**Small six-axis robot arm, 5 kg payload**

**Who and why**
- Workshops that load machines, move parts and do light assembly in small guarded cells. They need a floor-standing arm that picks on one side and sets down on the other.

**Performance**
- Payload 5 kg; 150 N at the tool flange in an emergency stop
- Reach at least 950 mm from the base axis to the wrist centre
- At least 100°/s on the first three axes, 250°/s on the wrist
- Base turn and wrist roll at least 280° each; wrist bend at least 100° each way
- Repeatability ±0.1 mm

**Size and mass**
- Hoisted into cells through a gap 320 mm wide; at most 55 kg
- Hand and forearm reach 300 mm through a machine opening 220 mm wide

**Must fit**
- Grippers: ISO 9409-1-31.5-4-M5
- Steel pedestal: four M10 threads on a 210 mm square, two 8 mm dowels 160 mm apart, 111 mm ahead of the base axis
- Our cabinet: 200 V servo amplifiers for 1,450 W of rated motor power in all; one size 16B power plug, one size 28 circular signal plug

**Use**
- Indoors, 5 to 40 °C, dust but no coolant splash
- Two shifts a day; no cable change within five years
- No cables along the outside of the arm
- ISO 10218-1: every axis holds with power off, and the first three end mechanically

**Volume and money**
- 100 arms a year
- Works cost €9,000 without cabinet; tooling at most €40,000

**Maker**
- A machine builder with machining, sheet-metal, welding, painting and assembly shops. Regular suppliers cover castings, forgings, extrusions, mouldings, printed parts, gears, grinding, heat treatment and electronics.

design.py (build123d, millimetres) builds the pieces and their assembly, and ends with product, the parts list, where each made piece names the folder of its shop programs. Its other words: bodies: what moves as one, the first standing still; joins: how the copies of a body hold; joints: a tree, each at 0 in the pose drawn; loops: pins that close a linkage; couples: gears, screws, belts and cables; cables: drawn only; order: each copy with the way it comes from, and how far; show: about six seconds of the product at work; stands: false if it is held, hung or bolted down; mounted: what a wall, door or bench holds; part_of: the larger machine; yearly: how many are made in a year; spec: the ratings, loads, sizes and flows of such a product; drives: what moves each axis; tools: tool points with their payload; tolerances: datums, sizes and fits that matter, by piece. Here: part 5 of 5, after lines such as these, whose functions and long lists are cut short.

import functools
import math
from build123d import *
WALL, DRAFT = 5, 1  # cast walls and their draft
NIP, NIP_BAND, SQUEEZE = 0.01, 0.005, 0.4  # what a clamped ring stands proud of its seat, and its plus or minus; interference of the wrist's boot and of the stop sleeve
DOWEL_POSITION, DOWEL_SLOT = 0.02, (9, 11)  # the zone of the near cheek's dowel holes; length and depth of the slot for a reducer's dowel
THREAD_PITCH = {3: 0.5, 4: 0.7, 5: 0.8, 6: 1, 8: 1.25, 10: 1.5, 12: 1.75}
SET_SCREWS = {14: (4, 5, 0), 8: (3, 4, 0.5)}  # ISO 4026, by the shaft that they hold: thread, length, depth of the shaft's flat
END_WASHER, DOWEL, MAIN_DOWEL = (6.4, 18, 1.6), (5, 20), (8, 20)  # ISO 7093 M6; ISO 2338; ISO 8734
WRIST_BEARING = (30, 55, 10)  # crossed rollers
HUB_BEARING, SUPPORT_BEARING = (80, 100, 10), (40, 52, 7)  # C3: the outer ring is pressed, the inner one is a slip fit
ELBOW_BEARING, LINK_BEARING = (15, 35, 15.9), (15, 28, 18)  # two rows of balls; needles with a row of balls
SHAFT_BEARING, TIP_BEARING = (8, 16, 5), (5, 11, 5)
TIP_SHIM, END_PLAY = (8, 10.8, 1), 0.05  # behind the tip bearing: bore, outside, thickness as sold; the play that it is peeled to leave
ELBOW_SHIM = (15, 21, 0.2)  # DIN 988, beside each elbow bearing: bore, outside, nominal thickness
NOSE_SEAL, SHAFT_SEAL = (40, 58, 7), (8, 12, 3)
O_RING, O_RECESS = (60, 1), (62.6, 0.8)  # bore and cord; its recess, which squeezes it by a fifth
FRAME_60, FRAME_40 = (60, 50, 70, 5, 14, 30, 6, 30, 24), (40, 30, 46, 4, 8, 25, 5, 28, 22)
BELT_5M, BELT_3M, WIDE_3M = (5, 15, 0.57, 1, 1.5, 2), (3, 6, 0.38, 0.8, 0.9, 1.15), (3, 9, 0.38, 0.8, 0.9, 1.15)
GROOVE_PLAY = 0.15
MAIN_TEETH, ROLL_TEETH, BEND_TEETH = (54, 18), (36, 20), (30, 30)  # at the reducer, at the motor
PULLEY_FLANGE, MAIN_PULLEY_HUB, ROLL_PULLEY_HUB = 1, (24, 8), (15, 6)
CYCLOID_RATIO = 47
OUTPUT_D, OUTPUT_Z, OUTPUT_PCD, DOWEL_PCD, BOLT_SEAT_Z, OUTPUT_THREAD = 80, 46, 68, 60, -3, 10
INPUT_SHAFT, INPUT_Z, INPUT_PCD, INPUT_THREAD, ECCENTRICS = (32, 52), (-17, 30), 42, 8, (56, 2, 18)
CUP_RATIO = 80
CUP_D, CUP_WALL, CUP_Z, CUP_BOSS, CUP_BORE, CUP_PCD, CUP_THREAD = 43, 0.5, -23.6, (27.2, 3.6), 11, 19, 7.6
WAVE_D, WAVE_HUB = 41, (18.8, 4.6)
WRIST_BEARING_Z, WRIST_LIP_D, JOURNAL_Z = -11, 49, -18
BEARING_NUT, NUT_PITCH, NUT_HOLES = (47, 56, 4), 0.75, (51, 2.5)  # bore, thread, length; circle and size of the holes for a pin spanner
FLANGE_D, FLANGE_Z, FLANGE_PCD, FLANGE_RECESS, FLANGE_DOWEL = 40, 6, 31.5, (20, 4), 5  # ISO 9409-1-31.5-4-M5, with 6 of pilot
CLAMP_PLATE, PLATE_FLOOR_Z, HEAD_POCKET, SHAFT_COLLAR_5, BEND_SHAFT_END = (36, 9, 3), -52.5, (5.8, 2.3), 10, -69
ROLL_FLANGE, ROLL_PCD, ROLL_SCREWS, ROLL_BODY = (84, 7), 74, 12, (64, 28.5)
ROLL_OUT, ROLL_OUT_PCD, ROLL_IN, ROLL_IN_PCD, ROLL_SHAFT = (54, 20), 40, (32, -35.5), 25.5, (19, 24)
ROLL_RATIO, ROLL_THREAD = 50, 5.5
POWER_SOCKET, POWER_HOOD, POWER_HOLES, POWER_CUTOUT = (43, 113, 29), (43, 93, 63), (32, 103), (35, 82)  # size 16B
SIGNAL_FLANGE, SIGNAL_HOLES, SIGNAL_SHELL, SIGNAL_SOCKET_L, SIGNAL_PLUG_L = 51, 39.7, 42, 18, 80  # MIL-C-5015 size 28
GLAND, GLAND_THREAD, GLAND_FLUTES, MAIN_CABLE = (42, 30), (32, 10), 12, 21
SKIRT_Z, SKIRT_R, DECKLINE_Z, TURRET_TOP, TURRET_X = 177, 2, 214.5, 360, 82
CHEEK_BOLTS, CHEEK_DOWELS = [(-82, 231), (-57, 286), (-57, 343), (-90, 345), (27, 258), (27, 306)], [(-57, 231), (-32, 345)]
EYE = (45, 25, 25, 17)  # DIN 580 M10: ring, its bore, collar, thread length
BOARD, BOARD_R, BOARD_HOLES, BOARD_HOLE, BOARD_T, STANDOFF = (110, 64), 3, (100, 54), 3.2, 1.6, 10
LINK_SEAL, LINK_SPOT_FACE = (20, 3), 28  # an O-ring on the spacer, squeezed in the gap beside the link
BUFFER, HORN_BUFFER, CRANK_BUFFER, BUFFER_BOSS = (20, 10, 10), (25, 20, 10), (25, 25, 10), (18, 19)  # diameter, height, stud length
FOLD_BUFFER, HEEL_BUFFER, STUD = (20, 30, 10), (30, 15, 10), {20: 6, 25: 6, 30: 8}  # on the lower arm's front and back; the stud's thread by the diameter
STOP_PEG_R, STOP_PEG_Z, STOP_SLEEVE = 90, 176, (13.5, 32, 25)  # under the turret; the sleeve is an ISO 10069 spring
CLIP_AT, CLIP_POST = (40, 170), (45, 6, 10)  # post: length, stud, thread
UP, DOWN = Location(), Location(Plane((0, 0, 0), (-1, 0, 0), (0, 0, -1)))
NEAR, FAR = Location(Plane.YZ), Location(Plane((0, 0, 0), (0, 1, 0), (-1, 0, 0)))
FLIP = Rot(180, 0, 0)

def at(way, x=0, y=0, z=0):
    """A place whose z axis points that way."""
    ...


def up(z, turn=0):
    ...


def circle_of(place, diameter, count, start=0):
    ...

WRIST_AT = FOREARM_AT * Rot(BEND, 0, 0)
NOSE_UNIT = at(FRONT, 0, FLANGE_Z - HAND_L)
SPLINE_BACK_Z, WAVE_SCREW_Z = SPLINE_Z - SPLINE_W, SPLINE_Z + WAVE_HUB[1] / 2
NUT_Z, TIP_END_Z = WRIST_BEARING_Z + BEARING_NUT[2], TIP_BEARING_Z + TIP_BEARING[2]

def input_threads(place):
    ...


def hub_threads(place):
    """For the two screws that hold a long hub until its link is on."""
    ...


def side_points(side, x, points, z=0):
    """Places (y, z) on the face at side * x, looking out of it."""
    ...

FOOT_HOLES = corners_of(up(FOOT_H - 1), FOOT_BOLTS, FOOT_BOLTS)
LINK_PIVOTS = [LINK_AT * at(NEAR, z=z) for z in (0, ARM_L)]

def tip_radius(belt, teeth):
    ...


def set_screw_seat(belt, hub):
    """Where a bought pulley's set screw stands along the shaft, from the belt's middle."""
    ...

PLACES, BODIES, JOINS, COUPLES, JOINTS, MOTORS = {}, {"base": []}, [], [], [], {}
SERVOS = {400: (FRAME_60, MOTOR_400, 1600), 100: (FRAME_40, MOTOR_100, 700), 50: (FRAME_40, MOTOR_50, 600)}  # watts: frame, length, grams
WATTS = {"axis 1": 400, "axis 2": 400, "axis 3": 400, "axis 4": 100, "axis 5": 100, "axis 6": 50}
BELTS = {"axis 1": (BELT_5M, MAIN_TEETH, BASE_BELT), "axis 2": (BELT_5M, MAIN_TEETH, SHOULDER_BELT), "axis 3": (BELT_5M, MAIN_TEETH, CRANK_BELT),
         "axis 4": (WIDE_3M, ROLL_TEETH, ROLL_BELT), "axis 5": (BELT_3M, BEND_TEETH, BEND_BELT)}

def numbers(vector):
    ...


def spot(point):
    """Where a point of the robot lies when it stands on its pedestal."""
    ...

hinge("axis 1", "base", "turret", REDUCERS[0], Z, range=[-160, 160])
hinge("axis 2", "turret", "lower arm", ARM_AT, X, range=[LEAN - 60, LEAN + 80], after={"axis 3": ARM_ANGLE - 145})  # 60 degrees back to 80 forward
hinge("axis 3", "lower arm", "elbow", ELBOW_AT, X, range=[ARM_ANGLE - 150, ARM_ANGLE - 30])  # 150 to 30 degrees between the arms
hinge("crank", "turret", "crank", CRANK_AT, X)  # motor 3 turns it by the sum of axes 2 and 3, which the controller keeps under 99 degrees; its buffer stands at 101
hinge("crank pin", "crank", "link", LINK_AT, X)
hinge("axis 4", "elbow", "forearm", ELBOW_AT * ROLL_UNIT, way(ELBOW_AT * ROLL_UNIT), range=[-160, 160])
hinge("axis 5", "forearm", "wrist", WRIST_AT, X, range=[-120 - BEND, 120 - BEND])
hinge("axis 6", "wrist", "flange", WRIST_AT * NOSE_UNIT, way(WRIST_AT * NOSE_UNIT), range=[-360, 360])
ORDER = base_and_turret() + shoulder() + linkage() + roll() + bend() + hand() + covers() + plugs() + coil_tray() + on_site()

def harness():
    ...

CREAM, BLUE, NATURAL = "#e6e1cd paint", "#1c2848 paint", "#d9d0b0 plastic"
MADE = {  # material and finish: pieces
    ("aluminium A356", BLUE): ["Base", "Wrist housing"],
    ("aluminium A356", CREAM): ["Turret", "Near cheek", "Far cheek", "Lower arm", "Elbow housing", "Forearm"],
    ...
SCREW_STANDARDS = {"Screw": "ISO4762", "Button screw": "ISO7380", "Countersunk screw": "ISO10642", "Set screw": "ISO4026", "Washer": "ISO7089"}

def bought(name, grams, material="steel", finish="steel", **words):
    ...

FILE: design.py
def threads(mouths, diameter, depth, male=False, pitch=None):
    return [{"male": male, "d": diameter, "pitch": pitch or THREAD_PITCH[diameter], "from": numbers(mouth.position), "to": numbers((mouth * up(-depth)).position)} for mouth in mouths]


def sizes(values):
    return " x ".join(str(value) for value in values)


def bought_pulley(belt, teeth, bore, hub, grams, kind="flanged"):
    rim = hub[0] / 2 if hub else tip_radius(belt, teeth) - belt[5] - GROOVE_PLAY
    material = "steel" if bore == FRAME_60[4] else "aluminium"
    return bought(f"timing pulley HTD {belt[0]}M, {teeth} teeth, {belt[1]} mm belt, {kind}, bore {bore}", grams, material, material,
                  threads=threads([at(NEAR, rim, z=set_screw_seat(belt, hub))], SET_SCREWS[bore][0], rim - bore / 2))


def pieces():
    listed = {name: {"folder": name.lower().replace(" ", "_"), "material": material, "finish": finish} for (material, finish), names in MADE.items() for name in names}
    for name in PLACES:
        kind, _, size = name.rpartition(" ")
        if kind in SCREW_STANDARDS:
            listed[name] = {"bought": f"{SCREW_STANDARDS[kind]} {size}", "finish": "blackened steel"}
    for watts, (frame, _, grams) in SERVOS.items():
        servo = f"AC servo motor {watts} W, 200 V, 3000 rpm rated and 6000 top, {frame[0]} mm flange, with 24 V spring brake and absolute encoder"
        for part, share, finish in (("stator", 0.5, "black paint"), ("rotor", 0.2, "steel"), ("brake", 0.24, "black paint"), ("encoder", 0.06, "black plastic")):
            listed[f"Motor {watts} W {part}"] = bought(servo, round(share * grams), finish=finish)
    for axis, (belt, _, loop) in BELTS.items():
        listed[f"Belt of {axis}"] = bought(f"timing belt round-tooth {belt[0]} mm, {belt[1]} wide, endless, {loop * belt[0]} long, {loop} teeth",
                                           round(loop * belt[0] ** 2 * belt[1] / 1300), "rubber", "black rubber", flexible=True)
    for name, title, grams in (("Wrist", f"crossed roller bearing {sizes(WRIST_BEARING)}, split inner ring, sealed, 8.36 kN", 120),
                               ("Hub", f"thin section bearing {sizes(HUB_BEARING)}, radial, sealed, clearance C3, 13 kN", 150),
                               ("Support", f"thin section bearing {sizes(SUPPORT_BEARING)}, radial, sealed, clearance C3, 3.4 kN", 34),
                               ("Elbow", f"double row angular contact ball bearing 3202, {sizes(ELBOW_BEARING)}, sealed, 6.8 kN static", 66),
                               ("Link", f"combined needle roller and ball bearing NKIA 5902, {sizes(LINK_BEARING)}, 13.6 kN static", 50)):
        listed |= {f"{name} bearing {ring} ring": bought(title, grams / 2) for ring in ("inner", "outer")}
    for name, number in (("Shaft", 688), ("Tip", 685)):
        listed |= {f"{name} bearing {ring} ring": {"bought": f"BEARING {number}"} for ring in ("inner", "outer")}
    for name, size, grams in (("Shaft", SHAFT_SEAL, 0.3), ("Nose", NOSE_SEAL, 13)):
        listed[f"{name} seal"] = bought(f"rotary shaft seal {sizes(size)}, type A, nbr", grams, "rubber", "black rubber")
    for name, (diameter, height, stud), grams, finish in (("Buffer", BUFFER, 11, "black rubber"), ("Horn buffer", HORN_BUFFER, 20, NATURAL), ("Crank buffer", CRANK_BUFFER, 23, NATURAL),
                                                          ("Fold buffer", FOLD_BUFFER, 19, "black rubber"), ("Heel buffer", HEEL_BUFFER, 26, "black rubber")):
        listed[name] = bought(f"polyurethane buffer {diameter} x {height} M{STUD[diameter]}, one stud {stud} mm", grams, "rubber", finish, threads=threads([UP], STUD[diameter], stud, True))
    nut_d, nut_l = BEARING_NUT[1:]
    listed["Bearing nut"]["threads"] = threads([up(nut_l)], nut_d, nut_l, True, NUT_PITCH)
    for name in ("Nose", "Bend case"):
        listed[name]["threads"] = threads([up(NUT_Z)], nut_d, nut_l, pitch=NUT_PITCH)
    main = f"cycloidal reducer, hollow unit, {CYCLOID_RATIO} to 1, 160 N m rated and 400 peak, lost motion 1 arcmin, bore {INPUT_SHAFT[0]}, sealed, greased for life"
    cup_set, unit = f"strain wave reducer, size 17 cup set with inward hub, ratio {CUP_RATIO}, 22 N m", f"strain wave reducer, hollow unit 17, {ROLL_RATIO} to 1, 16 N m, bore 19"
    power, signal = "heavy-duty connector size 16B, 40 poles and earth, 250 V 10 A, housing and hood", "circular connector MIL-C-5015 size 28, 20 poles, flange socket and plug"
    listed["Screw M10x35"]["hosted"] = True
    listed["Screw M4x25"]["finish"] = listed["Screw M3x8"]["finish"] = "stainless steel"
    return listed | {
        "Main reducer case": bought(main, 1250), "Main reducer output": bought(main, 1250, threads=threads(hub_threads(up(OUTPUT_Z)), 5, OUTPUT_THREAD)),
        "Main reducer input": bought(main, 400, threads=threads(input_threads(up(INPUT_Z[0]) * FLIP), 4, INPUT_THREAD)),
        "Circular spline": bought(cup_set, 75), "Flexspline": bought(cup_set, 30),
        "Wave generator": bought(cup_set, 45, threads=threads([at(NEAR, WAVE_HUB[0] / 2, z=WAVE_SCREW_Z)], 3, (WAVE_HUB[0] - FRAME_40[4]) / 2)),
        "Roll reducer case": bought(unit, 680), "Roll reducer output": bought(unit, 200, threads=threads(circle_of(up(ROLL_OUT[1]), ROLL_OUT_PCD, ROLL_SCREWS), 3, ROLL_THREAD)),
        "Roll reducer input": bought(unit, 120, threads=threads(circle_of(up(ROLL_IN[1]) * FLIP, ROLL_IN_PCD, 6), 3, ROLL_THREAD)),
        "Main motor pulley": bought_pulley(BELT_5M, MAIN_TEETH[1], FRAME_60[4], MAIN_PULLEY_HUB, 75, "flanged, with keyway"),
        "Roll motor pulley": bought_pulley(WIDE_3M, ROLL_TEETH[1], FRAME_40[4], ROLL_PULLEY_HUB, 9),
        "Bend pulley": bought_pulley(BELT_3M, BEND_TEETH[0], SHAFT_BEARING[0], None, 10, "without flanges"),
        "Bend motor pulley": bought_pulley(BELT_3M, BEND_TEETH[1], FRAME_40[4], None, 14),
        "Motor key": bought("parallel key 5 x 5 x 20 with round ends, DIN 6885", 4),
        "O-ring": {"bought": f"ORING {O_RING[0]}x{O_RING[1]}"},
        "Link seal": {"bought": f"ORING {LINK_SEAL[0]}x{LINK_SEAL[1]}"},
        "Eye bolt": bought("lifting eye M10 to DIN 580, zinc-plated", 93, finish="zinc steel", threads=threads([UP], 10, EYE[3], True)),
        "Stop sleeve": bought(f"hollow polyurethane spring {sizes(STOP_SLEEVE)}, 90 Shore A", 20, "rubber", "black rubber"),
        "Tip shim": bought(f"shim ring {sizes(TIP_SHIM)}, peelable in layers of 0.05, stainless", 0.3, finish="stainless steel"),
        "Elbow shim": bought(f"shim ring {sizes(ELBOW_SHIM)}, steel, DIN 988", 0.27),
        "Blind grommet": bought("rubber grommet, blind, for a 48 mm hole, 5 mm panel", 8, "rubber", CREAM),
        "Standoff": bought("brass hexagon spacer M3 x 10, threaded through", 1.7, "brass", "brass", threads=threads([up(STANDOFF)], 3, STANDOFF)),
        "Clip post": bought("steel hexagon spacer M5 x 45, male and female, 8 across flats", 19, finish="zinc steel", threads=threads([UP], 5, CLIP_POST[1], True) + threads([up(CLIP_POST[0])], 5, CLIP_POST[2])),
        "Harness clip": bought("nylon cable clamp, P shape, for a bundle of 22, 12 wide, M5", 3, "PA6", "black plastic"),
        "Loop clip": bought("nylon cable clamp, P shape, for a bundle of 11, 10 wide, M5", 1, "PA6", "black plastic"),
        "Wrist clip": bought("nylon cable clamp, P shape, for a bundle of 9, 10 wide, M5", 1, "PA6", "black plastic"),
        "Round clamp bush": bought("split rubber cable clamp bush for a 36 mm hole, bundle of 22", 13, "rubber", "black rubber"),
        "Flat clamp bush": bought("split rubber cable clamp bush for a 32 mm hole, slot 20 x 10", 9, "rubber", "black rubber"),
        "Roll bush": bought("split rubber cable clamp bush for a 14 mm hole, bundle of 11", 1, "rubber", "black rubber"),
        "Wrist bush": bought("split rubber cable boot for a 48 mm hole, cables of 5.5 and 3.5", 10, "rubber", "black rubber"),
        "Trunk bush": bought("split rubber cable clamp bush for a 22 mm hole, cable of 6.5", 4, "rubber", "black rubber"),
        "Earth lug": bought("crimp ring terminal M4, 1.5 mm2, tinned", 1, "copper", "tin"),
        "Power socket": bought(power, 190, "aluminium", "#6b6f6c paint"),
        "Power hood": bought(power, 230, "aluminium", "#6b6f6c paint", threads=threads([up(POWER_HOOD[2])], GLAND_THREAD[0], GLAND_THREAD[1] + 2, pitch=1.5)),
        "Signal socket": bought(signal, 60, "aluminium", "#7d8486 paint"),
        "Signal plug": bought(signal, 130, "aluminium", "#7d8486 paint", threads=threads([up(SIGNAL_PLUG_L)], GLAND_THREAD[0], GLAND_THREAD[1] + 2, pitch=1.5)),
        "Cable gland": bought("nylon cable gland M32 x 1.5, for cables of 15 to 21", 30, "PA6", "white plastic", threads=threads([UP], *GLAND_THREAD, True, 1.5)),
        "Cable tie": bought("nylon tie 4.8 wide, natural, drawn up on a cable of 21 and cut off", 0.6, "PA6", "white plastic", flexible=True),
        "Boot tie": bought("nylon tie 2.5 wide, natural, drawn up on a boot of 18 and cut off", 0.2, "PA6", "white plastic", flexible=True),
        "Loop tie": bought("nylon tie 2.5 wide, natural, drawn up on a flat bundle of 17 x 9 and cut off", 0.2, "PA6", "white plastic", flexible=True),
        "Dowel": {"bought": f"ISO2338 {DOWEL[0]}x{DOWEL[1]}"},
        "Main dowel": bought("hardened dowel pin 8 m6 x 20, steel, ISO 8734", 8),
        "Shim": bought("slotted shim 10 x 7 x 1 for M3, peelable, stainless", 0.4, finish="stainless steel"),
        "End washer": bought("large washer ISO 7093 M6, 6.4 x 18 x 1.6", 3),
    }


# Axis 3 is the elbow, which motor 3 drives by crank and link. The controller ends a turn of axes 4 to 6 by its own limits.
RATINGS = {  # N m rated and peak, degrees a second: 141:1 on axes 1 to 3, 90:1 on 4, 80:1 on 5 and 6
    "axis 1": (130, 320, 125), "axis 2": (130, 320, 125), "axis 3": (130, 320, 125), "axis 4": (12, 34, 300), "axis 5": (12, 34, 300), "axis 6": (6, 17, 360)}

product = {
    "name": "Six-axis industrial robot arm, 5 kg",
    "yearly": 100,
    "pieces": pieces(),
    "bodies": BODIES,
    "joins": JOINS,
    "joints": JOINTS,
    "loops": [{"between": ["link", "elbow"], "at": spot(LINK_PIVOTS[1].position), "axis": [1, 0, 0]}],
    "couples": COUPLES,
    "drives": [{"joint": axis, "by": MOTORS[axis][0], "rated": rated, "peak": peak, "speed": speed, "brake": True} | ({"with": "axis 2"} if axis == "axis 3" else {})
               for axis, (rated, peak, speed) in RATINGS.items()],
    "tools": [{"on": "Tool flange-1", "at": spot((WRIST_AT * NOSE_UNIT * up(FLANGE_Z)).position), "payload_kg": 5}],
    # Supply, all from the cabinet (220 V, 10 A breaker), whose two-channel stop button and guard switch drop the amplifiers' contactors and the brake rail:
    # - 200 V three-phase from one amplifier an axis: 2.5 A (9.3 peak) to motors 1 to 3, 0.9 A (3.1) to 4 and 5, 0.6 A (2) to 6.
    #   It comes in by the power socket (10 A a pole) and reaches each motor's power plug by a lead of its own: three phases and earth
    #   (0.75 mm2 to motors 1 to 3, 0.5 mm2 to the wrist) and the brake pair. From the socket's earth pole one green and yellow lead of 1.5 mm2 runs to
    #   a screw under the base's deck and one to a screw in the lower arm's fork; each motor's earth core bonds the link that carries it.
    #   Each amplifier trips on overload and short circuit, and holds its motor to the axis's peak torque.
    # - 24 V, 2 A from the brake relays, one output an axis: 0.3 A to each spring brake, in the same leads.
    # - 5 V, 2 A from one fused supply of its own (the amplifiers' 5 V pins stay open): by the signal socket to encoder 1, and by the trunk to the
    #   encoder board, which feeds encoders 2 to 6 (0.2 A and one RS-485 pair each) by a shielded lead each.
    # - 3.6 V, 0.3 mA from the lithium cell on the board, behind a diode and a resistor, keeps the six turn counters (encoder 1's
    #   by the trunk and the signal socket). There are no other sensors and no fan.
    "cables": harness(),
    "order": ORDER,
    "show": [
        {"move": {"axis 1": -75, "axis 2": 60, "axis 3": -60, "axis 5": 60}, "seconds": 1.1},
        {"move": {"axis 2": 92, "axis 3": -54, "axis 5": 48, "axis 6": 90}, "seconds": 0.8},
        {"move": {"axis 2": 55, "axis 3": -65, "axis 5": 20}, "seconds": 0.8},
        {"move": {"axis 1": 90, "axis 4": 90, "axis 5": -60, "axis 6": -180}, "seconds": 1.6},
        {"move": {"axis 2": 85, "axis 3": -60, "axis 4": 0, "axis 5": 60}, "seconds": 0.9},
        {"move": {"axis 1": 0, "axis 2": 0, "axis 3": 0, "axis 5": 0, "axis 6": 0}, "seconds": 1.2}],
    "stands": False,
    "part_of": "robot cell with a steel pedestal",
    "tolerances": {name: {"features": [{"at": numbers(place.position), "size": "H7", "position": DOWEL_POSITION} for place in side_points(1, x, CHEEK_DOWELS)]}
                   for name, x in (("Turret", TURRET_X - WALL), ("Near cheek", TURRET_X + WALL))}
    | {"Clamp plate": {"datums": [[(WRIST_BEARING[0] + CLAMP_PLATE[0]) / 4, 0, WRIST_BEARING_Z - WRIST_BEARING[2]]],
                       "features": [{"at": [0, CUP_PCD / 2, JOURNAL_Z - NIP], "place": NIP_BAND}]}},
    "mounted": ["Base-1"] + [f"Screw M10x35-{k + 1}" for k in range(len(FOOT_HOLES))],
    "spec": {"grams": 46000,
             "volts": 200, "watts": sum(WATTS.values()), "mates": [["Tool flange-1", "PCD 31.5"], ["Base-1", "holes 210"]],
             "loads": [{"on": "Tool flange-1", "newtons": 150}]},  # 5 kg in an emergency stop
}
